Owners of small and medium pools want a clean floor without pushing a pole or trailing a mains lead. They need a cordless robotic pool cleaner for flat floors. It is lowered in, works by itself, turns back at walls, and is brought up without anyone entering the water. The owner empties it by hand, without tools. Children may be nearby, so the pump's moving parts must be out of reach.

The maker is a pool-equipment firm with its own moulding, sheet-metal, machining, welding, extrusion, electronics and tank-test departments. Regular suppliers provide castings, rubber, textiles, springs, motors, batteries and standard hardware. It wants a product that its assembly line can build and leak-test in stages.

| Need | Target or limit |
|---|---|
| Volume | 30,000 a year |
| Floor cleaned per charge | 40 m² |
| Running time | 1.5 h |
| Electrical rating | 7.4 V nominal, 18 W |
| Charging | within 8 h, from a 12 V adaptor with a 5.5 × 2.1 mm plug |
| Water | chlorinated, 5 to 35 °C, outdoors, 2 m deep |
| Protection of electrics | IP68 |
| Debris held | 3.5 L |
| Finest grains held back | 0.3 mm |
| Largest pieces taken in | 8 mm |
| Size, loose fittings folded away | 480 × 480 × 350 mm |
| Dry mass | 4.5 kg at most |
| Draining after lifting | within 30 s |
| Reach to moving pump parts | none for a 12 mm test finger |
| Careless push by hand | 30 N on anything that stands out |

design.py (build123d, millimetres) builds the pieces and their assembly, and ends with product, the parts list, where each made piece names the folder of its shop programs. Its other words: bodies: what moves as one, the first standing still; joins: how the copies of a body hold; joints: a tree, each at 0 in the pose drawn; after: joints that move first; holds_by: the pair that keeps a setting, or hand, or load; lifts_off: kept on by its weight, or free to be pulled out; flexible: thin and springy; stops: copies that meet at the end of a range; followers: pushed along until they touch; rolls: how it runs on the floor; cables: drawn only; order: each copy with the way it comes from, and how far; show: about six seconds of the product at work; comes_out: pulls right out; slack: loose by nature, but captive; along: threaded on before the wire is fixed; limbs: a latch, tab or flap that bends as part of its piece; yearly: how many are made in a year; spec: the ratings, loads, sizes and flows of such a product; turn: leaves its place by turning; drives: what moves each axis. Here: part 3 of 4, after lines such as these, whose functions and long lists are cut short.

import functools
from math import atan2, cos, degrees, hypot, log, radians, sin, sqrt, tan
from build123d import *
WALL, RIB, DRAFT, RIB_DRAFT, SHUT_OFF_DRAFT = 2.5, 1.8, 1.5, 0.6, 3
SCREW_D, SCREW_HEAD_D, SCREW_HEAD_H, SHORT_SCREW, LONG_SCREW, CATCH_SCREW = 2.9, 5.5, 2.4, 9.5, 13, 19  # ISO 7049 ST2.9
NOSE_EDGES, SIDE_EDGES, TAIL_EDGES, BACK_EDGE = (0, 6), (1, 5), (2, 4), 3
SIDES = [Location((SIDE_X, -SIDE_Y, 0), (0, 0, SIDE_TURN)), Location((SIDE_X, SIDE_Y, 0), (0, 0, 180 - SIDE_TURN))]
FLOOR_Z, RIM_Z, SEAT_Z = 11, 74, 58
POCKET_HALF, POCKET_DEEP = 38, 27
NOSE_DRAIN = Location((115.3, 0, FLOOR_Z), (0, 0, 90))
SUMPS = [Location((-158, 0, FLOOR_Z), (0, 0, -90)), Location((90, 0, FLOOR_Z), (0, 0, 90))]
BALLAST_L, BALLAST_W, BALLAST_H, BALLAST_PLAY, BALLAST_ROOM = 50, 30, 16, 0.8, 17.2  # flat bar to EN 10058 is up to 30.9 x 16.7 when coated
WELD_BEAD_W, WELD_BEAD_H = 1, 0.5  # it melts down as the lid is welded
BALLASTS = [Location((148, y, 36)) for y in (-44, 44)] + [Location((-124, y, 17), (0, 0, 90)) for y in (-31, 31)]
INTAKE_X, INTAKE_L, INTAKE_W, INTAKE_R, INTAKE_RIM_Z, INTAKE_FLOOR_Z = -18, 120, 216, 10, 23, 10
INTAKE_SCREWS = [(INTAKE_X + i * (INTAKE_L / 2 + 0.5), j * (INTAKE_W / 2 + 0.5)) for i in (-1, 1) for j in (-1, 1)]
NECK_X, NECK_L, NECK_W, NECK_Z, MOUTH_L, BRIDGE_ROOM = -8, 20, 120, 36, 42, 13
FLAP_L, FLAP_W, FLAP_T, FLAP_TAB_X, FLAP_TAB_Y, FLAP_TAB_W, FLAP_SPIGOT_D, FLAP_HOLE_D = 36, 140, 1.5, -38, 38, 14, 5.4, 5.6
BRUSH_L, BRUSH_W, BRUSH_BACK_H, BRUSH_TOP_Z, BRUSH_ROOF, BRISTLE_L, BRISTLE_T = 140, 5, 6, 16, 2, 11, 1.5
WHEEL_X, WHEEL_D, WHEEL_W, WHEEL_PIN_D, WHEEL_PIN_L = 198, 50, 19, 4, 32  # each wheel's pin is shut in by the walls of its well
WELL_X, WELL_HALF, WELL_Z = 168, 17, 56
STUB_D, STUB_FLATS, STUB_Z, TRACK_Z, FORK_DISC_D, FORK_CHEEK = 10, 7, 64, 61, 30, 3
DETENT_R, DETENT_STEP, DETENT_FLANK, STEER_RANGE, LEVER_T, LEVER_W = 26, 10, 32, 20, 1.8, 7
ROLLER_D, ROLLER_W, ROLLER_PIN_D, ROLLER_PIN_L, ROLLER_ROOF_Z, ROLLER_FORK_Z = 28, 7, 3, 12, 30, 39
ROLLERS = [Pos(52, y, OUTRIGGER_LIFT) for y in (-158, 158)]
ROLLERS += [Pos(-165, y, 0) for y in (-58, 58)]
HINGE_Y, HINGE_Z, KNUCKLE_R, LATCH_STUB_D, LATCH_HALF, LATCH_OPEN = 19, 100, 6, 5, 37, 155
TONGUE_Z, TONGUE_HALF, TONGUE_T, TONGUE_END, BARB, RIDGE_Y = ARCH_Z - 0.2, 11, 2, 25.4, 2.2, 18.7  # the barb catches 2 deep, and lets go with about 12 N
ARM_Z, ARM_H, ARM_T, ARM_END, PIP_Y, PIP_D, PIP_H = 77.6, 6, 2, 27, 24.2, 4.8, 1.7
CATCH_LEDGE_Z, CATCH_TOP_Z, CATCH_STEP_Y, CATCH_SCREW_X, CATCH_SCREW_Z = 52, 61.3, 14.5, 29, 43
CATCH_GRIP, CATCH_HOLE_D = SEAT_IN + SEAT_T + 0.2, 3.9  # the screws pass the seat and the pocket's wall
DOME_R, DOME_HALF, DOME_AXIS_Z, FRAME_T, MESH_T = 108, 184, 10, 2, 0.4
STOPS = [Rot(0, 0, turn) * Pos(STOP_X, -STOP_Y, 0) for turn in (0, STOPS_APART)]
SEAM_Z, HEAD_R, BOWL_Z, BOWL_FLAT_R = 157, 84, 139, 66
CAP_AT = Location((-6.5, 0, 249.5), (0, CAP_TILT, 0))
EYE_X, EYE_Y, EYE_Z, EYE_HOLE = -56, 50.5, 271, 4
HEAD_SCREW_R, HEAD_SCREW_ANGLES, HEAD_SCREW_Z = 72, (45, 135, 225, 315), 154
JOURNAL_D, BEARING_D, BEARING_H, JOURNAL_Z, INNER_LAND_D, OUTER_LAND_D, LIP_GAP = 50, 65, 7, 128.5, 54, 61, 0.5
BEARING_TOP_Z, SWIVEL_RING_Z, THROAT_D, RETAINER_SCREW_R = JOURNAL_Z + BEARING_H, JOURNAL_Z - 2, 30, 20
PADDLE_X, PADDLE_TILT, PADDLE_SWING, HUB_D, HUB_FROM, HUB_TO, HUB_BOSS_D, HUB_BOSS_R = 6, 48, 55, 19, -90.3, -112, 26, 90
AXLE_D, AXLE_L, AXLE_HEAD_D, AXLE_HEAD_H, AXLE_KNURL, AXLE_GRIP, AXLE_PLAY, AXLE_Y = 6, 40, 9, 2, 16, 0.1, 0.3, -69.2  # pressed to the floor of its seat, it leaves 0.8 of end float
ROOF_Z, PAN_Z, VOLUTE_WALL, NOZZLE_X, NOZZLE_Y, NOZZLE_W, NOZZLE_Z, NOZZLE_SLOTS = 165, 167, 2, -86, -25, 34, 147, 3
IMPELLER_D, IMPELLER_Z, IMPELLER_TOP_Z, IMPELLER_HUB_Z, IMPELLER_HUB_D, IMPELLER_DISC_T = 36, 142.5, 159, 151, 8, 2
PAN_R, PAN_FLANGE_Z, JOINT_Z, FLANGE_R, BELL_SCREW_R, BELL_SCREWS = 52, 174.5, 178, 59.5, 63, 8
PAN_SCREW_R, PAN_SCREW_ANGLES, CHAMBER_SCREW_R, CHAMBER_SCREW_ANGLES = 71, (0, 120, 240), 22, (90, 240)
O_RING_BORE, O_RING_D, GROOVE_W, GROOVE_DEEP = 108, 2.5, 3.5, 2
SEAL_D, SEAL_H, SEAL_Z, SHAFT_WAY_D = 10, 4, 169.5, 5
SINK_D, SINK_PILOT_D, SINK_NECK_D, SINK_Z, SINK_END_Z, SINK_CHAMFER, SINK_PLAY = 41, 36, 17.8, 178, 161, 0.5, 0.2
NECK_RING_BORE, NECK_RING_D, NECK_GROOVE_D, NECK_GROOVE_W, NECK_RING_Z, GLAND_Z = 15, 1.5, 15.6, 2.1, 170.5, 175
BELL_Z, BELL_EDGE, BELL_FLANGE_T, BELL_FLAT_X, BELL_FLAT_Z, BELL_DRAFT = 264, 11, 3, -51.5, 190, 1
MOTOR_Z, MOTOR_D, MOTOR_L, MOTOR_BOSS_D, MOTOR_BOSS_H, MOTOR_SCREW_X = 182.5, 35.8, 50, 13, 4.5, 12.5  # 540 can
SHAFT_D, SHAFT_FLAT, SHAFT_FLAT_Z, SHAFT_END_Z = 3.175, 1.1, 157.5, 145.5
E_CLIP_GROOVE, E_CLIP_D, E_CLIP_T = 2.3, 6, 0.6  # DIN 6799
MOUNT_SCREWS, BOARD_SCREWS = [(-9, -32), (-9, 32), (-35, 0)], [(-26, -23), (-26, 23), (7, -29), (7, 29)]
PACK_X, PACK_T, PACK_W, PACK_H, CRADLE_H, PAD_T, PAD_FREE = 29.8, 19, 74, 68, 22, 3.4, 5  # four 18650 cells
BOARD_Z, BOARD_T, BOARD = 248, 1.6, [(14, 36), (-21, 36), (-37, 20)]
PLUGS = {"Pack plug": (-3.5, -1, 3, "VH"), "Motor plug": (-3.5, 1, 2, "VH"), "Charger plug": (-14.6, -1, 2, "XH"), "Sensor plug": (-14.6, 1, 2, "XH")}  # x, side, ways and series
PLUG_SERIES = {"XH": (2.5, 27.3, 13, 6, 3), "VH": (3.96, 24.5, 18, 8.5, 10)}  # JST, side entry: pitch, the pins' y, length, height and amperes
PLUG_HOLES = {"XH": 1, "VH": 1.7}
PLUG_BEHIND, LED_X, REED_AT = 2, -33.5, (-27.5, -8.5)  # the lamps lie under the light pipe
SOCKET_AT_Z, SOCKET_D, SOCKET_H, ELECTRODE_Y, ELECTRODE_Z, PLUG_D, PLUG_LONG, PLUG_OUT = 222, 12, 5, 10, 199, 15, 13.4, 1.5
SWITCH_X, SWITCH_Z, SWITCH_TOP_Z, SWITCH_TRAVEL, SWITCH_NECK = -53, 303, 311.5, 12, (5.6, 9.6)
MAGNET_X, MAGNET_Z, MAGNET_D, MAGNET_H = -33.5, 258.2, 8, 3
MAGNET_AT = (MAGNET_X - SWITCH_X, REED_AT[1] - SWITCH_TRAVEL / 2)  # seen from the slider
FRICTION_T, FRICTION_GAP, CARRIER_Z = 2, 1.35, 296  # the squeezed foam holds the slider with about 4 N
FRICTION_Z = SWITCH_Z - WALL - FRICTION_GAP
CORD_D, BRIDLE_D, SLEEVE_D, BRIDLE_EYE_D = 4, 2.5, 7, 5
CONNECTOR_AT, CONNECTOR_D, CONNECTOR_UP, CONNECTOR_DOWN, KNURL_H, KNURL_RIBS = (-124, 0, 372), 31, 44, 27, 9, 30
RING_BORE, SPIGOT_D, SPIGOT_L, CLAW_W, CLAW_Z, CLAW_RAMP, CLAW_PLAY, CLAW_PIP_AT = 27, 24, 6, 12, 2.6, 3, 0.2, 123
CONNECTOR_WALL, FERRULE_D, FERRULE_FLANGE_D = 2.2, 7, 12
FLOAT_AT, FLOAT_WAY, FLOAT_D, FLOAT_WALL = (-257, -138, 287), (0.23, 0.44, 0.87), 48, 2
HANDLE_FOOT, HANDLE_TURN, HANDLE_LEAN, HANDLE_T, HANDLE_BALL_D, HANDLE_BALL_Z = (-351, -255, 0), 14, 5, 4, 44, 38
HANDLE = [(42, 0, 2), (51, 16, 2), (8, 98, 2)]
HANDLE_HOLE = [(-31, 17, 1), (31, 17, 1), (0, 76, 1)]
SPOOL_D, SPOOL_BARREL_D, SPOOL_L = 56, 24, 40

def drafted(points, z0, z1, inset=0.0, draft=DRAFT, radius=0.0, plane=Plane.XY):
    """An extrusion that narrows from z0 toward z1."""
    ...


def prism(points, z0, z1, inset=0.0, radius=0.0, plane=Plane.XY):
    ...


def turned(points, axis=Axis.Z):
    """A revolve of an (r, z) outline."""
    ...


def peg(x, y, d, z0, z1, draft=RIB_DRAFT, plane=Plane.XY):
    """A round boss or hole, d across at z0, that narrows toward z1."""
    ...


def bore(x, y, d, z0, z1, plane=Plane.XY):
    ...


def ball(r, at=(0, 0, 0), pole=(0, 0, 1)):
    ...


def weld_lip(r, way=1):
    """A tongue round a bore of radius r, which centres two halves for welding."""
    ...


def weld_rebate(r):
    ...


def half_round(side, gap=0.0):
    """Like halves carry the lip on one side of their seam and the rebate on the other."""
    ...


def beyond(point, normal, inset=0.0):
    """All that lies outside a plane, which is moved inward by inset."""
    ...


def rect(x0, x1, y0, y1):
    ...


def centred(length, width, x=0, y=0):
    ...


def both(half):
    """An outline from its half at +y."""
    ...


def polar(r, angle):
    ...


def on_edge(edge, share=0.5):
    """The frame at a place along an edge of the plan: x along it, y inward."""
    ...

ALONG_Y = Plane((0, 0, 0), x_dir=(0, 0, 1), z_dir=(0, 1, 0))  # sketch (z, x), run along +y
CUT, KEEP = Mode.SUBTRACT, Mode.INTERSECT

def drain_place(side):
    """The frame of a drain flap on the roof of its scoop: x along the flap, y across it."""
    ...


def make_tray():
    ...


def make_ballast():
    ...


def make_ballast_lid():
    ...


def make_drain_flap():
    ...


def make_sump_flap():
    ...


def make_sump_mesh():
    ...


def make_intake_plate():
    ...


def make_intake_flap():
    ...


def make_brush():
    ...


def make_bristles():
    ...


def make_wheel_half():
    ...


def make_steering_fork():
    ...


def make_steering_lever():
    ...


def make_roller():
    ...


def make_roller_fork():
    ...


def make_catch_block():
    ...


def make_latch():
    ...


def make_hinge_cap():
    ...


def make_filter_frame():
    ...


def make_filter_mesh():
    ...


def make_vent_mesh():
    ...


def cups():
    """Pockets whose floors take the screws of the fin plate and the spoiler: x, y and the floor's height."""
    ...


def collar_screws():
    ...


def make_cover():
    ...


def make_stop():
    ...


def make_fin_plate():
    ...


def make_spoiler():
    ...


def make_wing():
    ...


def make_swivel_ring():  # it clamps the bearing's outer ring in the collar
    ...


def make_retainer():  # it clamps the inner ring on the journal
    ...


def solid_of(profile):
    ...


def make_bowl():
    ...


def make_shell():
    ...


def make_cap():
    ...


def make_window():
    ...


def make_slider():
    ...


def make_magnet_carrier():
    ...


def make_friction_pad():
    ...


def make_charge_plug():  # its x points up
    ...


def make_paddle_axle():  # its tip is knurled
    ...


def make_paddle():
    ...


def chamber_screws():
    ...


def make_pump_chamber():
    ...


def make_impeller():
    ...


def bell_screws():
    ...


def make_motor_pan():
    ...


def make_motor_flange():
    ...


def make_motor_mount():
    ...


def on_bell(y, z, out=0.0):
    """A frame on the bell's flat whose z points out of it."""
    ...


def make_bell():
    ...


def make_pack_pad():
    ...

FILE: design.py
def make_board():
    with BuildPart() as board:
        add(prism(both(BOARD), 0, BOARD_T))
        with Locations(*BOARD_SCREWS):
            Hole(1.6)
        for x, side, ways, series in PLUGS.values():  # for the sockets' pins
            pitch, y, *_ = PLUG_SERIES[series]
            with Locations((x, side * y)), GridLocations(pitch, 0, ways, 1):
                Hole(PLUG_HOLES[series] / 2)
    return board.part


# ---------------------------------------------------------------- retrieval cord
def connector_shape(length, tip, inset, way):
    r = CONNECTOR_D / 2 - inset
    return solid_of([(r, 0), (r - 0.5, way * length * 0.42, length * 1.3 - inset), (tip - inset, way * (length - inset), 2.2 - 0.8 * inset)])


def connector_seam(feature):
    return Location((0, 0, KNURL_H), (180, 0, 0)) * feature(RING_BORE / 2 - 0.5)


def make_connector_top():
    with BuildPart() as top:
        add(connector_shape(CONNECTOR_UP, 9.5, 0, 1))
        split(bisect_by=Plane.XY.offset(KNURL_H))
        add(connector_shape(CONNECTOR_UP, 9.5, CONNECTOR_WALL + 0.1, 1) - beyond((0, 0, CONNECTOR_UP - 3), (0, 0, 1)), mode=CUT)
        add(peg(0, 0, FERRULE_FLANGE_D + 2, KNURL_H, CONNECTOR_UP - CONNECTOR_WALL), mode=CUT)  # a flat seat for the ferrule
        add(connector_seam(weld_lip))
        add(bore(0, 0, FERRULE_D + 0.4, CONNECTOR_UP - 3, CONNECTOR_UP), mode=CUT)
    return top.part


def over_claw():
    return beyond((0, 0, CLAW_Z), (tan(radians(CLAW_RAMP)), 0, 1))


def make_connector_ring():
    r = CONNECTOR_D / 2
    with BuildPart() as ring:
        add(peg(0, 0, CONNECTOR_D, 0, KNURL_H, DRAFT))
        with PolarLocations(r - 0.2, KNURL_RIBS):
            add(drafted(centred(2.6, 1.8), 0, KNURL_H, draft=RIB_DRAFT, radius=0.7))
        add([peg(0, 0, RING_BORE, 0, KNURL_H, -RIB_DRAFT), connector_seam(weld_rebate)], mode=CUT)
        claw = (bore(0, 0, RING_BORE + 1, 0, KNURL_H) & drafted(rect(-CLAW_W / 2, CLAW_W / 2, 0, r), 0, KNURL_H)) - over_claw() - peg(0, 0, SPIGOT_D + 2 * CLAW_PLAY, 0, KNURL_H, -RIB_DRAFT)
        add([Rot(0, 0, turn) * claw for turn in (0, 180)])
    return ring.part


def make_ferrule():  # the cord's knot pulls it against the connector's end, where it turns
    r, stem, flange, under = CORD_D / 2 + 0.2, FERRULE_D / 2, FERRULE_FLANGE_D / 2, CONNECTOR_UP - CONNECTOR_WALL
    with BuildPart() as ferrule:
        add(turned([(r + 0.6, under - 2), (flange, under - 2), (flange - 0.05, under), (stem, under), (stem - 0.05, CONNECTOR_UP), (r, CONNECTOR_UP), (r + 0.05, under - 1.4)]))
    return ferrule.part


def connector_eye():
    return bore(-CONNECTOR_DOWN - 0.5, 0, BRIDLE_EYE_D, -4, 4, ALONG_Y)


def make_connector_bottom():
    r = CONNECTOR_D / 2
    with BuildPart() as bottom:
        add(connector_shape(CONNECTOR_DOWN - 4, 8, 0, -1))
        add(peg(0, 0, SPIGOT_D, 0, SPIGOT_L))
        for turn in (0, 180):
            claw = peg(0, 0, RING_BORE - 2 * CLAW_PLAY, 0, SPIGOT_L) & prism(rect(-CLAW_W / 2, CLAW_W / 2, 0, r), 0, SPIGOT_L) & over_claw()
            add([Rot(0, 0, turn) * claw, peg(*polar(SPIGOT_D / 2 - 0.3, turn + CLAW_PIP_AT), 1.6, 0, CLAW_Z - 0.4)])
        lobe = [(-8, -CONNECTOR_DOWN + 5), (8, -CONNECTOR_DOWN + 5), (5, -CONNECTOR_DOWN - 7, 4.5), (-5, -CONNECTOR_DOWN - 7, 4.5)]
        add(prism(lobe, -3, 3, plane=Plane.XZ) & drafted(centred(30, 4.4), -CONNECTOR_DOWN + 6, -CONNECTOR_DOWN - 8, draft=1))
        add(solid_of([(5.6, -CONNECTOR_DOWN + 6), (SPIGOT_D / 2 - 1.7, -8, 10), (SPIGOT_D / 2 - 1.5, SPIGOT_L)]), mode=CUT)
        add(connector_eye(), mode=CUT)
    return bottom.part


def hollow_half(d, way=1):
    upper = beyond((0, 0, 0), (0, 0, way))
    return ball(d / 2, pole=(0, 0, 1)) & upper, ball(d / 2 - FLOAT_WALL, pole=(0, 0, 1)) & upper


def make_float_half():
    outer, room = hollow_half(FLOAT_D)
    with BuildPart() as half:
        add(outer)
        add(room, mode=CUT)
        add(weld_lip(FLOAT_D / 2 - FLOAT_WALL, -1) & half_round(1, 0.3))
        add(weld_rebate(FLOAT_D / 2 - FLOAT_WALL) & half_round(-1), mode=CUT)
        add(peg(0, 0, CORD_D + 3.6, 0, FLOAT_D / 2 - 1, -RIB_DRAFT))
        add(peg(0, 0, CORD_D + 0.7, FLOAT_D / 2, 0), mode=CUT)
    return half.part


def make_handle():
    """Its z points from the spool toward the triangle; the ball's centre is the origin."""
    outer, room = hollow_half(HANDLE_BALL_D)
    shifted = lambda points: [(x, y - HANDLE_BALL_Z, r) for x, y, r in points]
    with BuildPart() as handle:
        add(drafted(shifted(HANDLE + [(-x, y, r) for x, y, r in reversed(HANDLE)]), 0, HANDLE_T, draft=2))
        add(drafted(shifted(HANDLE_HOLE), HANDLE_T, 0, draft=2), mode=CUT)
        add([Rot(0, 0, angle) * prism(centred(5, 9, 0, HANDLE_BALL_D / 2 + 2.5), 0, 2) for angle in (60, 180, 300)])
        add(outer)
        add([room, weld_rebate(HANDLE_BALL_D / 2 - FLOAT_WALL)], mode=CUT)
        for side in (-1, 1):  # grooves that guide the cord
            add(Pos(side * 24, 33) * Rot(0, 0, side * 27.7) * prism(centred(26, 7), HANDLE_T - 1.2, HANDLE_T + 1), mode=CUT)
    return handle.part


def spool_slit():
    """It nips the cord at the length that the pool needs."""
    return prism(rect(SPOOL_BARREL_D / 2 + 3, SPOOL_D / 2 + 2, -1.7, 1.7), -SPOOL_L - 3, -SPOOL_L + 1)


def make_spool():
    outer, room = hollow_half(HANDLE_BALL_D, -1)
    with BuildPart() as spool:
        add(outer)
        add(bore(0, 0, SPOOL_BARREL_D, -12, -SPOOL_L))
        add(turned([(0, -SPOOL_L + 0.3), (SPOOL_D / 2, -SPOOL_L), (SPOOL_D / 2, -SPOOL_L - 2.2), (0, -SPOOL_L - 2.2)]))
        add(room, mode=CUT)
        add(peg(0, 0, SPOOL_BARREL_D - 4, -SPOOL_L - 3, -12) - ball(HANDLE_BALL_D / 2), mode=CUT)
        add(weld_lip(HANDLE_BALL_D / 2 - FLOAT_WALL))
        add(spool_slit(), mode=CUT)
    return spool.part


# ---------------------------------------------------------------- bought parts
def make_screw(length, d=SCREW_D, head=SCREW_HEAD_D, point=2.3):
    with BuildPart() as screw:
        add(turned([(0, -length), (d / 2 - point / 2, -length), (d / 2, -length + point), (d / 2, 0), (head / 2, 0), (head / 2, 1.3), (1.7, SCREW_HEAD_H), (0, SCREW_HEAD_H)]))
        add([drafted(centred(*size), SCREW_HEAD_H, 1, draft=8) for size in ((3, 0.8), (0.8, 3))], mode=CUT)
    return screw.part


def make_ring(outer, inner, high):
    with BuildPart() as ring:
        with BuildSketch():
            Circle(outer / 2)
            Circle(inner / 2, mode=CUT)
        extrude(amount=high)
    return ring.part


def make_nut(d, flats, high, collar=0.0):
    with BuildPart() as nut:
        with BuildSketch():
            RegularPolygon(flats / 2, 6, major_radius=False)
        extrude(amount=high)
        if collar:
            add(bore(0, 0, flats - 0.4, high, high + collar))
        Hole(d / 2)
    return nut.part


def make_pin(d, length):
    with BuildPart() as pin:
        add(bore(0, 0, d, 0, length))
        chamfer(pin.edges().filter_by(GeomType.CIRCLE), d / 10)
    return pin.part


def make_o_ring(inner, cord):
    with BuildPart() as ring:
        Torus((inner + cord) / 2, cord / 2)
    return ring.part


def make_e_clip():
    with BuildPart() as clip:
        add(make_ring(E_CLIP_D, E_CLIP_GROOVE, E_CLIP_T))
        add(prism(rect(0, E_CLIP_D, -0.97, 0.97), 0, E_CLIP_T), mode=CUT)
    return clip.part


def make_bearing_ring(d, play):
    r, middle = (JOURNAL_D + BEARING_D) / 4 - 1 + play, BEARING_H / 2
    with BuildPart() as ring:
        add(turned([(d / 2, 0, 0.3), (r, 0), (r, middle - 2), (r + 2, middle), (r, middle + 2), (r, BEARING_H), (d / 2, BEARING_H, 0.3)]))
    return ring.part


def make_motor():  # its face lies on z = 0, the can above it
    with BuildPart() as motor:
        add(turned([(0, 0), (MOTOR_D / 2, 0, 0.9), (MOTOR_D / 2, MOTOR_L - 7), (MOTOR_D / 2 - 0.5, MOTOR_L - 7), (MOTOR_D / 2 - 0.5, MOTOR_L), (0, MOTOR_L)]))
        add([bore(0, 0, MOTOR_BOSS_D, 0, -MOTOR_BOSS_H), bore(0, 0, MOTOR_BOSS_D, MOTOR_L, MOTOR_L + 3)])
        add([prism(centred(3.6, 0.5, 0, y), MOTOR_L, MOTOR_L + 6) for y in (-12, 12)])
        add([bore(0, 0, SHAFT_D + 0.04, -MOTOR_BOSS_H, MOTOR_L - 2), bore(0, 0, 23, 7, 33)] + [bore(x, 0, 3, 0, 5) for x in (-MOTOR_SCREW_X, MOTOR_SCREW_X)], mode=CUT)
    return motor.part


def make_motor_rotor():
    with BuildPart() as rotor:
        add([bore(0, 0, SHAFT_D, IMPELLER_HUB_Z + 0.3 - MOTOR_Z, MOTOR_L - 2.2), bore(0, 0, 22.2, 7.2, 32.8)])
        add(prism(rect(SHAFT_FLAT, 3, -3, 3), IMPELLER_HUB_Z - MOTOR_Z, SHAFT_FLAT_Z - MOTOR_Z), mode=CUT)
        add(bore(0, 0, 3, SHAFT_END_Z - MOTOR_Z, IMPELLER_HUB_Z + 0.3 - MOTOR_Z) - prism(rect(SHAFT_FLAT, 3, -3, 3), SHAFT_END_Z - MOTOR_Z, 0))
        add(Pos(0, 0, IMPELLER_TOP_Z - MOTOR_Z - 0.04) * make_ring(E_CLIP_D, E_CLIP_GROOVE, E_CLIP_T + 0.04), mode=CUT)
    return rotor.part


def make_shaft_seal():
    with BuildPart() as seal:
        add(turned([(SHAFT_D / 2 + 0.5, SEAL_H), (SEAL_D / 2, SEAL_H), (SEAL_D / 2, 0), (SEAL_D / 2 - 1, 0), (SEAL_D / 2 - 1, SEAL_H - 1.2), (SHAFT_D / 2 + 1.2, SEAL_H - 1.2), (SHAFT_D / 2 + 1, 0.6), (SHAFT_D / 2 - 0.04, 0.9), (SHAFT_D / 2 - 0.04, 1.4)]))
    return seal.part


def make_pack():
    with BuildPart() as pack:
        with BuildSketch():
            SlotOverall(PACK_W, PACK_T, rotation=90)
        extrude(amount=PACK_H)
    return pack.part


def make_socket():  # for a 5.5 x 2.1 plug; M8 x 1
    with BuildPart() as socket:
        add(turned([(0, -12.5), (3.2, -12.5), (3.2, -8), (4, -8), (4, 0), (SOCKET_D / 2, 0), (SOCKET_D / 2, SOCKET_H, 0.6), (2.9, SOCKET_H), (2.9, -4), (1, -4), (1, 3.5), (0, 3.5)]))
    return socket.part


def make_plug(name):  # a keyed plug in its socket; the leads leave toward +y
    _, _, ways, series = PLUGS[name]
    pitch, _, length, high, _ = PLUG_SERIES[series]
    half = pitch * (ways - 1) / 2
    with BuildPart() as plug:
        add(prism(rect(-half - 2.3, half + 2.3, 0, length - 2), 0, high))
        add(prism(rect(-half - 1.6, half + 1.6, length - 2, length), 0.9, high - 1))
        add(prism(rect(-1, 1, 5, length - 2), high - 0.8, high), mode=CUT)
    return plug.part


def make_tag():
    with BuildPart() as tag:
        add(prism([(-3, -3, 2.8), (3, -3), (9, -1.4), (9, 1.4), (3, 3), (-3, 3, 2.8)], 0, 0.4))
        Hole(1.6)
    return tag.part


def make_desiccant():
    with BuildPart() as sachet:
        add(prism(centred(20, 32), 0, 5, radius=3))
    return sachet.part


def make_magnet():
    with BuildPart() as magnet:
        add(bore(0, 0, MAGNET_D, 0, MAGNET_H))
        chamfer(magnet.edges().filter_by(GeomType.CIRCLE), 0.2)
    return magnet.part


# ---------------------------------------------------------------- places
def up(x, y, z):
    """A screw that is driven upward."""
    return Location((x, y, z), (180, 0, 0))


def plug_place(name):
    x, side, _, series = PLUGS[name]
    return Location((x, side * (PLUG_SERIES[series][1] - PLUG_BEHIND), BOARD_Z + BOARD_T), (0, 0, 90 - 90 * side))


WHEEL_AT = Pos(WHEEL_X, 0, WHEEL_D / 2)
PADDLE_AT = Location((PADDLE_X, 0, SEAM_Z), (0, -PADDLE_TILT, 0))
SLIDER_AT = Pos(SWITCH_X, -SWITCH_TRAVEL / 2, 0)
FLOAT_PLACE = Location(Plane(FLOAT_AT, z_dir=FLOAT_WAY))
HANDLE_AT = Location(HANDLE_FOOT, (0, 0, HANDLE_TURN)) * Rot(90 - HANDLE_LEAN, 0, 0) * Pos(0, HANDLE_BALL_Z, 0)

if __name__ == "__main__":
    short, long = make_screw(SHORT_SCREW), make_screw(LONG_SCREW)

    ballast, ballast_lid, drain_flap, wheel_half = make_ballast(), make_ballast_lid(), make_drain_flap(), make_wheel_half()
    roller, roller_fork, roller_pin = make_roller(), make_roller_fork(), make_pin(ROLLER_PIN_D, ROLLER_PIN_L)
    catch_block, latch, hinge_cap, stop, vent_mesh = make_catch_block(), make_latch(), make_hinge_cap(), make_stop(), make_vent_mesh()
    washer, seal, float_half, tag = make_ring(9, 3.2, 0.8), make_shaft_seal(), make_float_half(), make_tag()
    motor_screw, electrode, lock_nut = make_screw(8, 3, 5.6, 0.4), make_screw(8, 3, 5.6, 0.4), make_nut(3, 5.5, 2.4, 1.6)
    catch_screw, sump_flap, sump_mesh = make_screw(CATCH_SCREW), make_sump_flap(), make_sump_mesh()
    assembly = Compound(children=[
        Location() * make_tray(),  # Tray-1
        *[place * ballast for place in BALLASTS],  # Ballast
        *[place * Pos(0, 0, BALLAST_ROOM + WELD_BEAD_H) * ballast_lid for place in BALLASTS],  # Ballast lid
        *[place * drain_flap for place in (drain_place(-1), drain_place(1), NOSE_DRAIN)],  # Drain flap
        *[place * sump_flap for place in SUMPS],  # Sump flap
        *[place * Pos(0, 0, WALL - MESH_T) * sump_mesh for place in SUMPS],  # Sump mesh
        Location() * make_intake_plate(),  # Intake plate-1
        *[Pos(x, y, INTAKE_RIM_Z + WALL) * short for x, y in INTAKE_SCREWS],  # Intake screw
        Pos(0, 0, NECK_Z) * make_intake_flap(),  # Intake flap-1
        *[Pos(FLAP_TAB_X, y, NECK_Z + FLAP_T - 0.2) * washer for y in (-FLAP_TAB_Y, FLAP_TAB_Y)],  # Flap washer
        *[Pos(FLAP_TAB_X, y, NECK_Z + FLAP_T + 0.6) * short for y in (-FLAP_TAB_Y, FLAP_TAB_Y)],  # Flap screw
        Pos(NECK_X, 0, BRUSH_TOP_Z) * make_brush(),  # Brush strip-1
        Pos(NECK_X, 0, BRUSH_TOP_Z) * make_bristles(),  # Brush bristles-1
        Pos(WHEEL_X, 0, 0) * make_steering_fork(),  # Steering fork-1
        Pos(WHEEL_X, 0, 0) * make_steering_lever(),  # Steering lever-1
        Pos(WHEEL_X, 0, STUB_Z + 2) * short,  # Steering screw-1
        *[WHEEL_AT * Rot(turn, 0, 0) * wheel_half for turn in (90, -90)],  # Front wheel half
        WHEEL_AT * Rot(90, 0, 0) * Pos(0, 0, -WHEEL_PIN_L / 2) * make_pin(WHEEL_PIN_D, WHEEL_PIN_L),  # Front wheel pin-1
        *[place * Location((0, 0, ROLLER_D / 2), (90, 0, 0)) * roller for place in ROLLERS],  # Small wheel
        *[place * roller_fork for place in ROLLERS],  # Small wheel fork
        *[place * Location((0, ROLLER_PIN_L / 2, ROLLER_D / 2), (90, 0, 0)) * roller_pin for place in ROLLERS],  # Small wheel pin
        *[place * Pos(0, 0, ROLLER_FORK_Z + WALL) * short for place in ROLLERS],  # Fork screw
        *[side * catch_block for side in SIDES],  # Catch block
        *[side * Location((x, POCKET_DEEP + CATCH_GRIP, CATCH_SCREW_Z), (-90, 0, 0)) * catch_screw for side in SIDES for x in (-CATCH_SCREW_X, CATCH_SCREW_X)],  # Catch screw
        Location() * make_filter_frame(),  # Filter frame-1
        Location() * make_filter_mesh(),  # Filter mesh-1
        *[on_edge(edge) * Pos(0, 0, SEAT_Z - MESH_T) * vent_mesh for edge in TAIL_EDGES],  # Vent mesh
        Location() * make_cover(),  # Cover-1
        *[side * latch for side in SIDES],  # Latch
        *[side * hinge_cap for side in SIDES],  # Hinge cap
        *[place * stop for place in STOPS],  # Stop
        Location() * make_fin_plate(),  # Fin plate-1
        Location() * make_spoiler(),  # Spoiler-1
        Location() * make_wing(),  # Wing-1
        *[up(x, y, floor - 2.2) * short for x, y, floor in cups()],  # Cover screw
        Pos(0, 0, JOURNAL_Z) * make_bearing_ring(BEARING_D, 0.05),  # Head bearing outer ring-1
        Pos(0, 0, JOURNAL_Z) * make_bearing_ring(JOURNAL_D, 0),  # Head bearing inner ring-1
        Location() * make_swivel_ring(),  # Swivel ring-1
        *[up(x, y, SWIVEL_RING_Z) * short for x, y in collar_screws()],  # Collar screw
        Location() * make_retainer(),  # Retainer-1
        *[up(*polar(RETAINER_SCREW_R, angle), JOURNAL_Z - WALL) * long for angle in HEAD_SCREW_ANGLES],  # Retainer screw
        Location() * make_bowl(),  # Bowl-1
        Location() * make_shell(),  # Shell-1
        *[up(*polar(HEAD_SCREW_R, angle), HEAD_SCREW_Z) * long for angle in HEAD_SCREW_ANGLES],  # Head screw
        CAP_AT * make_cap(),  # Cap-1
        CAP_AT * make_window(),  # Light window-1
        SLIDER_AT * make_slider(),  # Switch slider-1
        SLIDER_AT * Pos(0, 0, FRICTION_Z) * make_friction_pad(),  # Friction pad-1
        SLIDER_AT * make_magnet_carrier(),  # Magnet carrier-1
        SLIDER_AT * up(0, 0, CARRIER_Z - 2) * short,  # Slider screw-1
        SLIDER_AT * Pos(*MAGNET_AT, MAGNET_Z) * make_magnet(),  # Magnet-1
        PADDLE_AT * make_paddle(),  # Paddle-1
        Location((PADDLE_X, AXLE_Y, SEAM_Z), (-90, 0, 0)) * make_paddle_axle(),  # Paddle axle-1
        Location() * make_pump_chamber(),  # Pump chamber-1
        *[up(x, y, ROOF_Z) * short for x, y in chamber_screws()],  # Chamber screw
        Pos(0, 0, IMPELLER_TOP_Z) * make_e_clip(),  # Impeller clip-1
        Location() * make_impeller(),  # Impeller-1
        up(0, 0, IMPELLER_HUB_Z) * lock_nut,  # Impeller nut-1
        Location() * make_motor_pan(),  # Motor pan-1
        *[Pos(*polar(PAN_SCREW_R, angle), JOINT_Z) * short for angle in PAN_SCREW_ANGLES],  # Pan screw
        Location() * make_motor_flange(),  # Motor flange-1
        Pos(0, 0, NECK_RING_Z) * make_o_ring(NECK_RING_BORE, NECK_RING_D),  # Flange O-ring-1
        *[Pos(0, 0, SEAL_Z + k * SEAL_H) * seal for k in (0, 1)],  # Shaft seal
        Location() * make_motor_mount(),  # Motor mount-1
        *[Pos(x, y, MOTOR_Z) * short for x, y in MOUNT_SCREWS],  # Mount screw
        Pos(0, 0, MOTOR_Z) * make_motor(),  # Pump motor-1
        Pos(0, 0, MOTOR_Z) * make_motor_rotor(),  # Pump motor rotor-1
        *[up(x, 0, SINK_Z) * motor_screw for x in (-MOTOR_SCREW_X, MOTOR_SCREW_X)],  # Motor screw
        Pos(PACK_X, 0, MOTOR_Z) * make_pack(),  # Battery pack-1
        Pos(PACK_X, 0, MOTOR_Z + PACK_H) * make_pack_pad(),  # Pack pad-1
        Pos(PACK_X, 0, PAN_Z + WALL) * make_desiccant(),  # Desiccant-1
        Pos(0, 0, BOARD_Z) * make_board(),  # Control board-1
        *[Pos(x, y, BOARD_Z + BOARD_T) * short for x, y in BOARD_SCREWS],  # Board screw
        plug_place("Pack plug") * make_plug("Pack plug"),  # Pack plug-1
        plug_place("Motor plug") * make_plug("Motor plug"),  # Motor plug-1
        plug_place("Charger plug") * make_plug("Charger plug"),  # Charger plug-1
        plug_place("Sensor plug") * make_plug("Sensor plug"),  # Sensor plug-1
        Pos(0, 0, JOINT_Z - GROOVE_DEEP / 2) * make_o_ring(O_RING_BORE, O_RING_D),  # Housing O-ring-1
        Location() * make_bell(),  # Dry housing bell-1
        *[Pos(x, y, JOINT_Z + BELL_FLANGE_T) * short for x, y in bell_screws()],  # Bell screw
        on_bell(0, SOCKET_AT_Z) * make_socket(),  # Charging socket-1
        on_bell(0, SOCKET_AT_Z, -WALL - 4) * make_nut(8, 13, 4),  # Socket nut-1
        on_bell(0, SOCKET_AT_Z, PLUG_OUT) * make_charge_plug(),  # Socket plug-1
        *[on_bell(y, ELECTRODE_Z) * electrode for y in (-ELECTRODE_Y, ELECTRODE_Y)],  # Water electrode
        *[on_bell(y, ELECTRODE_Z, -WALL - 0.4) * tag for y in (-ELECTRODE_Y, ELECTRODE_Y)],  # Solder tag
        *[on_bell(y, ELECTRODE_Z, -WALL - 0.4) * Rot(180, 0, 0) * lock_nut for y in (-ELECTRODE_Y, ELECTRODE_Y)],  # Electrode nut
        Pos(*CONNECTOR_AT) * make_connector_top(),  # Connector top-1
        Pos(*CONNECTOR_AT) * make_connector_ring(),  # Connector ring-1
        Pos(*CONNECTOR_AT) * make_connector_bottom(),  # Connector bottom-1
        Pos(*CONNECTOR_AT) * make_ferrule(),  # Cord ferrule-1
        *[FLOAT_PLACE * Rot(turn, 0, 0) * float_half for turn in (0, 180)],  # Float half
        HANDLE_AT * make_handle(),  # Handle-1
        HANDLE_AT * make_spool(),  # Spool-1
    ])

BLUE, BLACK, GREY, GREEN, WHITE = "#303c49 plastic", "#222222 plastic", "#2f2f2f plastic", "#7fae2a plastic", "white plastic"
POM = "acetal (POM)"


def made(name, material, finish, **more):
    return {name: {"folder": name.lower().replace(" ", "_"), "material": material, "finish": finish, **more}}


def stainless(size, *names):
    return {name: {"bought": size, "material": "stainless steel 316", "finish": "stainless steel"} for name in names}


def copies(name, count):
    return [f"{name}-{k + 1}" for k in range(count)]


def spot(place, x=0, y=0, z=0):
    return [round(v, 2) for v in (place * Pos(x, y, z)).position]


def way(place, x, y, z):
    return [round(v, 4) for v in (place * Pos(x, y, z)).position - place.position]


def put(what, start, travel):
    return {"put": [what] if isinstance(what, str) else what, "from": list(start), "travel": travel}


def group(name, *steps):
    return {"group": name, "steps": list(steps)}


def first(copy):
    return {"put": [copy]}


ABOVE, BELOW = (0, 0, 1), (0, 0, -1)
MOTOR = "brushed DC motor 540, 7.4 V 18 W, 3200 rpm, 0.035 N m, long stainless shaft with clip groove, flat and M3 end"
BRUSH = "clip-on strip brush 140 x 5, nylon bristles 0.15 x 11 in a PP back"
BEARING = "ball bearing 6810, 50 x 65 x 7, acetal rings, glass balls"
ROLLER_NAMES = ["right side wheel", "left side wheel", "right rear wheel", "left rear wheel"]
SIDE_NAMES = ["right", "left"]
ARMS = [(f"{name} latch arm {n + 1}", k, hand) for k, name in enumerate(SIDE_NAMES) for n, hand in enumerate((-1, 1))]  # limb, side and hand
BEARING_RINGS = ["Head bearing outer ring-1", "Head bearing inner ring-1"]
CAP_UP, BELL_OUT, BELL_IN = way(CAP_AT, 0, 0, 1), way(on_bell(0, 0), 0, 0, 1), way(on_bell(0, 0), 0, 0, -1)
EYE = (CONNECTOR_AT[0], 0, CONNECTOR_AT[2] - CONNECTOR_DOWN - 0.5)
CORD_TOP = (*CONNECTOR_AT[:2], CONNECTOR_AT[2] + CONNECTOR_UP)
CORD_END = spot(HANDLE_AT, SPOOL_BARREL_D / 2 + CORD_D / 2, 0, -SPOOL_L + 9)
BRIDLE = [((EYE_X - 2, EYE_Y + 1, EYE_Z + 5), (-0.7, -0.15, 0.7)), ((-76, 43, 291), (-0.73, -0.33, 0.6)), ((-99, 32, 310), (-0.62, -0.33, 0.7)), ((-115, 19, 334), (-0.42, -0.55, 0.72))]


def lead(plug, offset, *onward):
    """A wire out of a plug, round the board's edge, and on through (point, direction) pairs."""
    _, side, _, series = PLUGS[plug]
    _, _, length, high, _ = PLUG_SERIES[series]
    x, y, z = spot(plug_place(plug), side * offset, length, high / 2)
    return [((x, y, z), (0, side, 0)), ((x, y + side * 5.5, z - 5.5), BELOW), *onward]


PLUG_COPIES, PACK_BACK, SOCKET_BACK, TAG_X = [f"{name}-1" for name in PLUGS], PACK_X - PACK_T / 2, BELL_FLAT_X + 12.8, BELL_FLAT_X + WALL + 0.8
WIRES = [  # the bell's leads are long enough to be plugged in while it is held beside the board
    *[(1.5, colour, lead("Pack plug", dx, ((-3.5 + dx, -38, 241.5), (0, 1, 0)), ((-3.5 + dx, -30, 241.5), (0, 1, 0)), ((10, -17 - dx, 241.5), (1, 0, 0)), ((PACK_BACK, -17 - dx, 241.5), (1, 0, 0))))
      for dx, colour in ((-4, "red"), (0, "yellow"), (4, "black"))],
    (1.5, "red", lead("Motor plug", 2, ((-1.5, 37, 239), (0, -1, 0)), ((0, 12.3, 237), (0, -1, 0)))),
    (1.5, "black", lead("Motor plug", -2, ((-5.5, 37, 239), (0, -1, 0)), ((-7, 10, 239), (0, -1, 0)), ((0, -11.7, 237), (0, -1, 0)))),
    *[(1.2, colour, lead("Charger plug", dx, ((-14.6 + dx, -43.5, 205), BELOW), ((-26, -38, 192 - dx), (-0.8, 0.6, 0)), ((-37 - dx, -24, 205), ABOVE), ((-37 - dx, -18, 232), (0, 0.5, 0.87)),
                         ((-27 + dx, -6, 231), (0, 0.5, -0.87)), ((SOCKET_BACK, 0, SOCKET_AT_Z - dx), (-1, 0, 0))))
      for dx, colour in ((-1.25, "red"), (1.25, "black"))],
    *[(1.2, "blue", lead("Sensor plug", dx, ((-14.6 + dx, 43.5, 205), BELOW), ((-26, 38, 192 - dx), (-0.8, -0.6, 0)), ((-37 - dx, 24, 205), ABOVE), *onward))
      for dx, onward in ((-1.25, [((-36, 20, 232), (0, -0.7, 0.7)), ((-43, 12, 228), BELOW), ((TAG_X, ELECTRODE_Y, ELECTRODE_Z + 8), (-0.5, -0.2, -0.85))]),
                         (1.25, [((-38, 16, 214), (0, -1, 0)), ((-38, -2, 212), (0, -1, 0)), ((TAG_X, -ELECTRODE_Y, ELECTRODE_Z + 8), (-0.8, -0.5, -0.3))]))],
]


def bridle(side):
    return [["head", [x, side * y, z], [u, side * v, w]] for (x, y, z), (u, v, w) in BRIDLE]


product = {
    "name": "Cordless robotic pool cleaner",
    "yearly": 30000,
    "pieces": {
        **made("Tray", "ASA", BLUE), **made("Ballast", "mild steel S235", "black paint"), **made("Ballast lid", "ASA", BLUE),
        **made("Drain flap", "silicone", "black rubber"), **made("Sump flap", "silicone", "black rubber"), **made("Sump mesh", "fabric", "#303030 fabric"),
        **made("Intake plate", "ASA", BLUE), **made("Intake flap", "rubber EPDM", "black rubber"),
        **made("Steering fork", POM, GREY), **made("Steering lever", POM, BLACK), **made("Front wheel half", POM, GREY),
        **made("Small wheel", POM, GREY), **made("Small wheel fork", POM, GREY), **made("Catch block", "ASA", BLUE),
        **made("Filter frame", "PP", BLACK), **made("Filter mesh", "fabric", "#303030 fabric"), **made("Vent mesh", "fabric", "#303030 fabric"),
        **made("Cover", "PC", "#141414 smoked clear"), **made("Latch", "ASA", GREY), **made("Hinge cap", "ASA", GREY), **made("Stop", POM, GREEN),
        **made("Fin plate", "ASA", BLACK), **made("Spoiler", "ASA", BLACK), **made("Wing", "ASA", BLACK),
        **made("Swivel ring", POM, BLACK), **made("Retainer", POM, BLACK), **made("Bowl", "ASA", BLUE), **made("Shell", "ASA", BLUE), **made("Cap", "ASA", BLUE),
        **made("Light window", "PC", "clear"), **made("Switch slider", POM, GREEN), **made("Magnet carrier", "ABS", WHITE), **made("Friction pad", "foam", "black foam"),
        **made("Paddle", "PP", "#4a5560 plastic"), **made("Paddle axle", "stainless steel 316", "stainless steel"), **made("Pump chamber", "ASA", BLACK), **made("Impeller", "PP-GF30", WHITE),
        **made("Motor pan", "ABS", WHITE), **made("Motor flange", "aluminium 6061-T6", "dark grey anodised aluminium"), **made("Motor mount", "PP-GF30", BLACK), **made("Pack pad", "foam", "black foam"),
        **made("Control board", "FR4", "green plastic"), **made("Dry housing bell", "PC", "clear"), **made("Socket plug", "TPE", "black rubber"),
        **made("Connector top", "PP", GREY), **made("Connector ring", "PP", GREY), **made("Connector bottom", "PP", GREY), **made("Cord ferrule", POM, GREY),
        **made("Float half", "PP", GREY), **made("Handle", "PP", GREY), **made("Spool", "PP", GREY),
        **stainless("TAPPING 2.9x9.5", "Intake screw", "Flap screw", "Steering screw", "Fork screw", "Cover screw", "Slider screw", "Pan screw", "Mount screw", "Board screw", "Bell screw", "Collar screw", "Chamber screw"),
        **stainless("TAPPING 2.9x13", "Retainer screw", "Head screw"), **stainless("TAPPING 2.9x19", "Catch screw"), **stainless("DIN6799 2.3", "Impeller clip"),
        **stainless("ISO2338 4x32", "Front wheel pin"), **stainless("ISO2338 3x12", "Small wheel pin"), **stainless("ISO7045 M3x8", "Motor screw"),  # the motor screws have a dry locking patch, and heat paste lies under the motor
        **stainless("ISO10511 M3", "Impeller nut", "Electrode nut"), **stainless("ISO4035 M8x1", "Socket nut"),
        **stainless("large washer ISO 7093 M3, 3.2 x 9 x 0.8", "Flap washer"),
        "Water electrode": {"bought": "self-sealing pan head screw M3 x 8, A4, O-ring under its head", "material": "stainless steel 316", "finish": "stainless steel", "grams": 0.7,
                            "threads": [{"male": True, "d": 3, "pitch": 0.5, "from": [0, 0, 0], "to": [0, 0, -8]}]},
        "Solder tag": {"bought": "solder tag M3, tinned", "material": "brass", "finish": "tin", "grams": 0.2},
        "Brush strip": {"bought": BRUSH, "material": "PP", "finish": BLACK, "grams": 4},
        "Brush bristles": {"bought": BRUSH, "material": "PA6", "finish": BLACK, "grams": 1, "flexible": True},
        "Magnet": {"bought": "hard ferrite disc magnet 8 x 3, Y30, 0.39 T, axial", "material": "ceramic", "finish": "dark grey plastic", "grams": 0.75},  # ferrite does not rust
        "Head bearing outer ring": {"bought": BEARING, "material": POM, "finish": WHITE, "grams": 7},
        "Head bearing inner ring": {"bought": BEARING, "material": POM, "finish": WHITE, "grams": 8},
        "Shaft seal": {"bought": "rotary shaft lip seal 3.175 x 10 x 4, NBR, greased", "material": "rubber NBR", "finish": "black rubber", "grams": 0.5},
        "Housing O-ring": {"bought": "ORING 108x2.5", "material": "silicone"},
        "Flange O-ring": {"bought": "ORING 15x1.5", "material": "rubber EPDM"},
        "Pump motor": {"bought": MOTOR, "material": "steel", "finish": "zinc steel", "grams": 115,
                       "threads": [{"male": False, "d": 3, "pitch": 0.5, "from": [x, 0, 0], "to": [x, 0, 4]} for x in (-MOTOR_SCREW_X, MOTOR_SCREW_X)]},
        "Pump motor rotor": {"bought": MOTOR, "material": "stainless steel 316", "finish": "stainless steel", "grams": 48,
                             "threads": [{"male": True, "d": 3, "pitch": 0.5, "from": [0, 0, SHAFT_END_Z - MOTOR_Z], "to": [0, 0, IMPELLER_HUB_Z + 0.3 - MOTOR_Z]}]},
        "Battery pack": {"bought": "lithium-ion battery pack 7.4 V 5 Ah, 2S2P 18650, with protection board and thermistor 10k B4300", "finish": "blue plastic", "grams": 195},
        "Charging socket": {"bought": "sealed DC panel socket 5.5 x 2.1, M8 x 1, IP68, with its gasket", "material": "brass", "finish": "nickel", "grams": 5,
                            "threads": [{"male": True, "d": 8, "pitch": 1, "from": [0, 0, 0], "to": [0, 0, -8]}]},
        **{name: {"bought": f"JST {series} socket, side entry, {ways} ways, {PLUG_SERIES[series][4]} A, with its keyed plug", "material": "PA6", "finish": WHITE, "grams": 0.6 if series == "XH" else 1.8}
           for name, (_, _, ways, series) in PLUGS.items()},
        "Desiccant": {"bought": "silica gel sachet 2 g, self-adhesive", "material": "paper", "finish": "white paper", "grams": 2},
    },
    "bodies": {
        "tray": ["Tray-1"],
        "steering": ["Steering fork-1", "Steering lever-1", "Steering screw-1", "Front wheel pin-1"],
        "front wheel": copies("Front wheel half", 2),
        **{name: [f"Small wheel-{k + 1}"] for k, name in enumerate(ROLLER_NAMES)},
        "cover": ["Cover-1", "Fin plate-1", "Spoiler-1", "Wing-1", "Swivel ring-1", BEARING_RINGS[0], *copies("Collar screw", 4), *copies("Hinge cap", 2), *copies("Stop", 2), *copies("Cover screw", 8)],
        **{f"{side} latch": [f"Latch-{k + 1}"] for k, side in enumerate(SIDE_NAMES)},
        "head": ["Bowl-1", "Shell-1", "Cap-1", "Light window-1", "Retainer-1", "Pump chamber-1", "Motor pan-1", "Motor mount-1", "Pump motor-1", "Battery pack-1", "Pack pad-1",
                 "Desiccant-1", "Control board-1", "Housing O-ring-1", "Dry housing bell-1", "Charging socket-1", "Socket nut-1", "Socket plug-1", "Motor flange-1", "Flange O-ring-1", BEARING_RINGS[1], *copies("Chamber screw", 2),
                 *copies("Retainer screw", 4), *copies("Head screw", 4), *copies("Pan screw", 3), *copies("Shaft seal", 2), *copies("Mount screw", 3), *copies("Motor screw", 2),
                 *copies("Board screw", 4), *copies("Bell screw", BELL_SCREWS), *copies("Water electrode", 2), *copies("Solder tag", 2), *copies("Electrode nut", 2), *PLUG_COPIES],
        "impeller": ["Pump motor rotor-1", "Impeller clip-1", "Impeller-1", "Impeller nut-1"],
        "paddle": ["Paddle-1", "Paddle axle-1"],
        "switch": ["Switch slider-1", "Friction pad-1", "Magnet carrier-1", "Slider screw-1", "Magnet-1"],
        "connector": ["Connector top-1", "Connector ring-1", "Connector bottom-1"],
        "ferrule": ["Cord ferrule-1"],
        "float": copies("Float half", 2),
        "handle": ["Handle-1", "Spool-1"],
    },
    "joins": [
        *[[lid, "Tray-1", "weld"] for lid in copies("Ballast lid", 4)],
        *[[flap, "Tray-1", "snap"] for flap in copies("Drain flap", 3) + copies("Sump flap", 2)],  # by pull-through pegs; suction shuts the flaps, and they bend down to drain, which has no joint here
        *[[mesh, "Tray-1", "weld"] for mesh in copies("Sump mesh", 2)], ["Brush strip-1", "Intake plate-1", "snap"], ["Brush bristles-1", "Brush strip-1", "weld"],
        ["Front wheel half-1", "Front wheel half-2", "weld"], ["Front wheel pin-1", "Steering fork-1", "press"],
        *[[pin, fork, "press"] for pin, fork in zip(copies("Small wheel pin", 4), copies("Small wheel fork", 4))],
        ["Filter frame-1", "Tray-1", "rests"], ["Filter mesh-1", "Filter frame-1", "weld"], *[[mesh, "Filter frame-1", "weld"] for mesh in copies("Vent mesh", 2)],
        *[[copy, "Cover-1", "snap"] for copy in copies("Stop", 2) + copies("Hinge cap", 2)], ["Wing-1", "Spoiler-1", "weld"],
        ["Paddle axle-1", "Paddle-1", "press"], ["Cap-1", "Shell-1", "weld"], ["Light window-1", "Cap-1", "glue"], ["Magnet-1", "Magnet carrier-1", "glue"],
        *[[seal, "Motor flange-1", "press"] for seal in copies("Shaft seal", 2)], ["Desiccant-1", "Motor pan-1", "glue"], ["Pack pad-1", "Battery pack-1", "glue"],  # sachet and pad are self-adhesive
        *[[plug, "Control board-1", "solder"] for plug in PLUG_COPIES], ["Socket plug-1", "Charging socket-1", "press"],  # only the board's sockets are soldered, and their plugs pull out
        ["Socket plug-1", "Shell-1", "snap"], ["Connector top-1", "Connector ring-1", "weld"], ["Connector bottom-1", "Connector ring-1", "snap"],
        ["Float half-1", "Float half-2", "weld"], ["Handle-1", "Spool-1", "weld"],
    ],
    "joints": [
        {"name": "steering", "type": "hinge", "on": "tray", "moves": "steering", "at": [WHEEL_X, 0, WELL_Z], "axis": ABOVE, "range": [-STEER_RANGE, STEER_RANGE], "holds_by": ["detent", "Tray-1"]},
        {"name": "front wheel", "type": "hinge", "on": "steering", "moves": "front wheel", "at": spot(WHEEL_AT), "axis": [0, 1, 0]},
        *[{"name": name, "type": "hinge", "on": "tray", "moves": name, "at": spot(place, 0, 0, ROLLER_D / 2), "axis": [0, 1, 0]} for name, place in zip(ROLLER_NAMES, ROLLERS)],
        {"name": "cover", "type": "slide", "on": "tray", "moves": "cover", "at": [0, 0, RIM_Z], "axis": ABOVE, "range": [0, 70], "comes_out": True, "lifts_off": True,
         "after": {"right latch": 90, "left latch": 90}},
        *[{"name": f"{name} latch", "type": "hinge", "on": "cover", "moves": f"{name} latch", "at": spot(side, 0, HINGE_Y, HINGE_Z), "axis": way(side, -1, 0, 0), "range": [0, LATCH_OPEN],
           "holds_by": [f"{name} tongue", f"Catch block-{k + 1}"]} for k, (name, side) in enumerate(zip(SIDE_NAMES, SIDES))],
        # The head turns without end, but only past a raised paddle: laid back, its heel halts the head at either stop
        {"name": "head", "type": "hinge", "on": "cover", "moves": "head", "at": [0, 0, JOURNAL_Z + BEARING_H / 2], "axis": ABOVE, "after": {"paddle": PADDLE_SWING}, "holds_by": "load"},
        {"name": "impeller", "type": "hinge", "on": "head", "moves": "impeller", "at": [0, 0, MOTOR_Z], "axis": BELOW},
        {"name": "paddle", "type": "hinge", "on": "head", "moves": "paddle", "at": [PADDLE_X, -HUB_BOSS_R + 10, SEAM_Z], "axis": [0, 1, 0], "range": [0, PADDLE_SWING], "holds_by": "load"},
        {"name": "switch", "type": "slide", "on": "head", "moves": "switch", "at": spot(SLIDER_AT, 0, 0, SWITCH_Z), "axis": [0, 1, 0], "range": [0, SWITCH_TRAVEL], "holds_by": ["Friction pad-1", "Cap-1"]},
        {"name": "connector", "type": "ball", "on": "head", "moves": "connector", "at": EYE, "axis": ABOVE, "slack": True},
        {"name": "ferrule", "type": "hinge", "on": "connector", "moves": "ferrule", "at": CORD_TOP, "axis": ABOVE, "slack": True},
        {"name": "float", "type": "ball", "on": "head", "moves": "float", "at": FLOAT_AT, "axis": FLOAT_WAY, "slack": True},
        {"name": "handle", "type": "ball", "on": "head", "moves": "handle", "at": CORD_END, "axis": ABOVE, "slack": True},
    ],
    "stops": [
        *[{"joint": "steering", "at": at, "between": ["detent", "Tray-1"]} for at in (-STEER_RANGE, STEER_RANGE)],
        *[{"joint": f"{SIDE_NAMES[k]} latch", "at": 0, "between": [name, "Cover-1"]} for name, k, _ in ARMS],
        *[{"joint": "paddle", "at": at, "between": ["Paddle-1", copy]} for at, copy in ((0, "Bowl-1"), (PADDLE_SWING, "Shell-1"))],
        *[{"joint": "switch", "at": at, "between": ["Switch slider-1", "Cap-1"]} for at in (0, SWITCH_TRAVEL)],
    ],
    "limbs": [
        {"name": "intake flap", "of": "Intake flap-1", "box": [[NECK_X - FLAP_L / 2, -FLAP_W, -1], [NECK_X + FLAP_L, FLAP_W, 3]], "at": [NECK_X - FLAP_L / 2, 0, NECK_Z + FLAP_T], "axis": [0, -1, 0], "range": [0, 65]},
        {"name": "detent", "of": "Steering lever-1", "box": [[-DETENT_R - 6, -5, TRACK_Z - 3], [-9, 5, TRACK_Z + 4]], "at": [WHEEL_X - 9, 0, TRACK_Z + 1.1], "axis": [0, 1, 0], "range": [0, 5]},
        *[{"name": f"{name} tongue", "of": f"Latch-{k + 1}", "box": [[-TONGUE_HALF - 1, 4, TONGUE_Z - 3], [TONGUE_HALF + 1, TONGUE_END + 1, TONGUE_Z + 3]], "at": spot(side, 0, 4, TONGUE_Z + 1), "axis": way(side, 1, 0, 0), "range": [0, 8]}
          for k, (name, side) in enumerate(zip(SIDE_NAMES, SIDES))],
        *[{"name": name, "of": f"Latch-{k + 1}", "box": [[hand * LATCH_HALF - 3, 8, ARM_Z - 3.5], [hand * LATCH_HALF + 3, ARM_END + 1, ARM_Z + 3.5]],
           "at": spot(SIDES[k], hand * (LATCH_HALF - ARM_T / 2), 8, ARM_Z), "axis": [0, 0, hand], "range": [0, 4]} for name, k, hand in ARMS],
    ],
    "followers": [
        {"joint": "detent", "between": ["detent", "Tray-1"], "toward": -1},
        *[{"joint": f"{name} tongue", "between": [f"{name} tongue", f"Catch block-{k + 1}"], "toward": -1} for k, name in enumerate(SIDE_NAMES)],
        *[{"joint": name, "between": [name, "Cover-1"], "toward": -1} for name, _, _ in ARMS],
    ],
    "rolls": {"along": [1, 0, 0], "wheels": [["front wheel", *copies("Front wheel half", 2)], *[[name, f"Small wheel-{k + 1}"] for k, name in enumerate(ROLLER_NAMES) if "rear" in name]]},  # the jet drives it; no wheel does
    "drives": [{"joint": "impeller", "by": ["Pump motor-1", "Pump motor rotor-1"], "rated": 0.035, "peak": 0.15, "speed": 19200}],
    # Rails: the pack gives 7.4 V and 2 to 2.3 A through its protection board and the board's fuse of 3.5 A (a stall would draw 9 A, which the 10 A plugs bear: the controller ramps up, and cuts out at 3 A);
    # the board's regulator gives 5 V, 20 mA; a 12 V 1 A adaptor, which is not part of the robot, feeds the board's charger through the socket and a diode.
    # The charger gives 0.83 A up to 8.4 V, lights the red lamp, and waits while the pack's thermistor reads under 5 or over 45 C, with the switch on or off.
    # Pump motor: low-side MOSFET with shunt, amplifier and freewheel diode, on the motor plug's pair. Water electrodes: a controller input, on the sensor plug's pair.
    # The switch is a reed on the board, worked by the slider's magnet; through a high-side MOSFET it cuts both motor and controller. There is no brake, encoder, fan or stop button.
    "cables": [
        *[{"d": d, "finish": f"{colour} rubber", "through": [["head", list(p), list(w)] for p, w in path]} for d, colour, path in WIRES],
        *[{"d": SLEEVE_D, "finish": "black rubber", "through": bridle(side)} for side in (-1, 1)],
        *[{"d": BRIDLE_D, "finish": "black rubber", "through": [bridle(side)[-1], ["connector", EYE, [0, -side, 0]]]} for side in (-1, 1)],
        *[{"d": BRIDLE_D, "finish": "black rubber", "through": [["head", [EYE_X, side * (EYE_Y - 12), EYE_Z - 1], [0, side, 0]], ["head", [EYE_X, side * EYE_Y, EYE_Z - 1], [0, side, 0]], bridle(side)[0]]} for side in (-1, 1)],
        # The cord is 3 m of nylon with a knot each side of the float; knots and the turns on the spool are left out
        {"d": CORD_D, "finish": "black rubber", "through": [
            ["ferrule", [*CORD_TOP[:2], CORD_TOP[2] - 8], ABOVE], ["ferrule", CORD_TOP, ABOVE], ["head", [-160, -15, 440], [-0.87, -0.5, 0]], ["head", [-223, -68, 387], [-0.42, -0.5, -0.76]],
            *[["float", spot(FLOAT_PLACE, 0, 0, z), [-v for v in FLOAT_WAY]] for z in (FLOAT_D / 2, -FLOAT_D / 2)],
            ["head", [-277, -172, 186], [0.1, -0.3, -0.95]], ["head", [-270, -200, 90], [-0.15, -0.3, -0.94]], ["handle", [-312, -217, 35], [-0.98, -0.1, -0.1]], ["handle", CORD_END, [-0.9, -0.2, 0.3]]]},
    ],
    "order": [
        group("motor", first("Motor flange-1"), put("Flange O-ring-1", BELOW, 15), put("Shaft seal-1", ABOVE, 20), put("Shaft seal-2", ABOVE, 20),
              put(["Pump motor-1", "Pump motor rotor-1"], ABOVE, 45), put(copies("Motor screw", 2), BELOW, 40)),
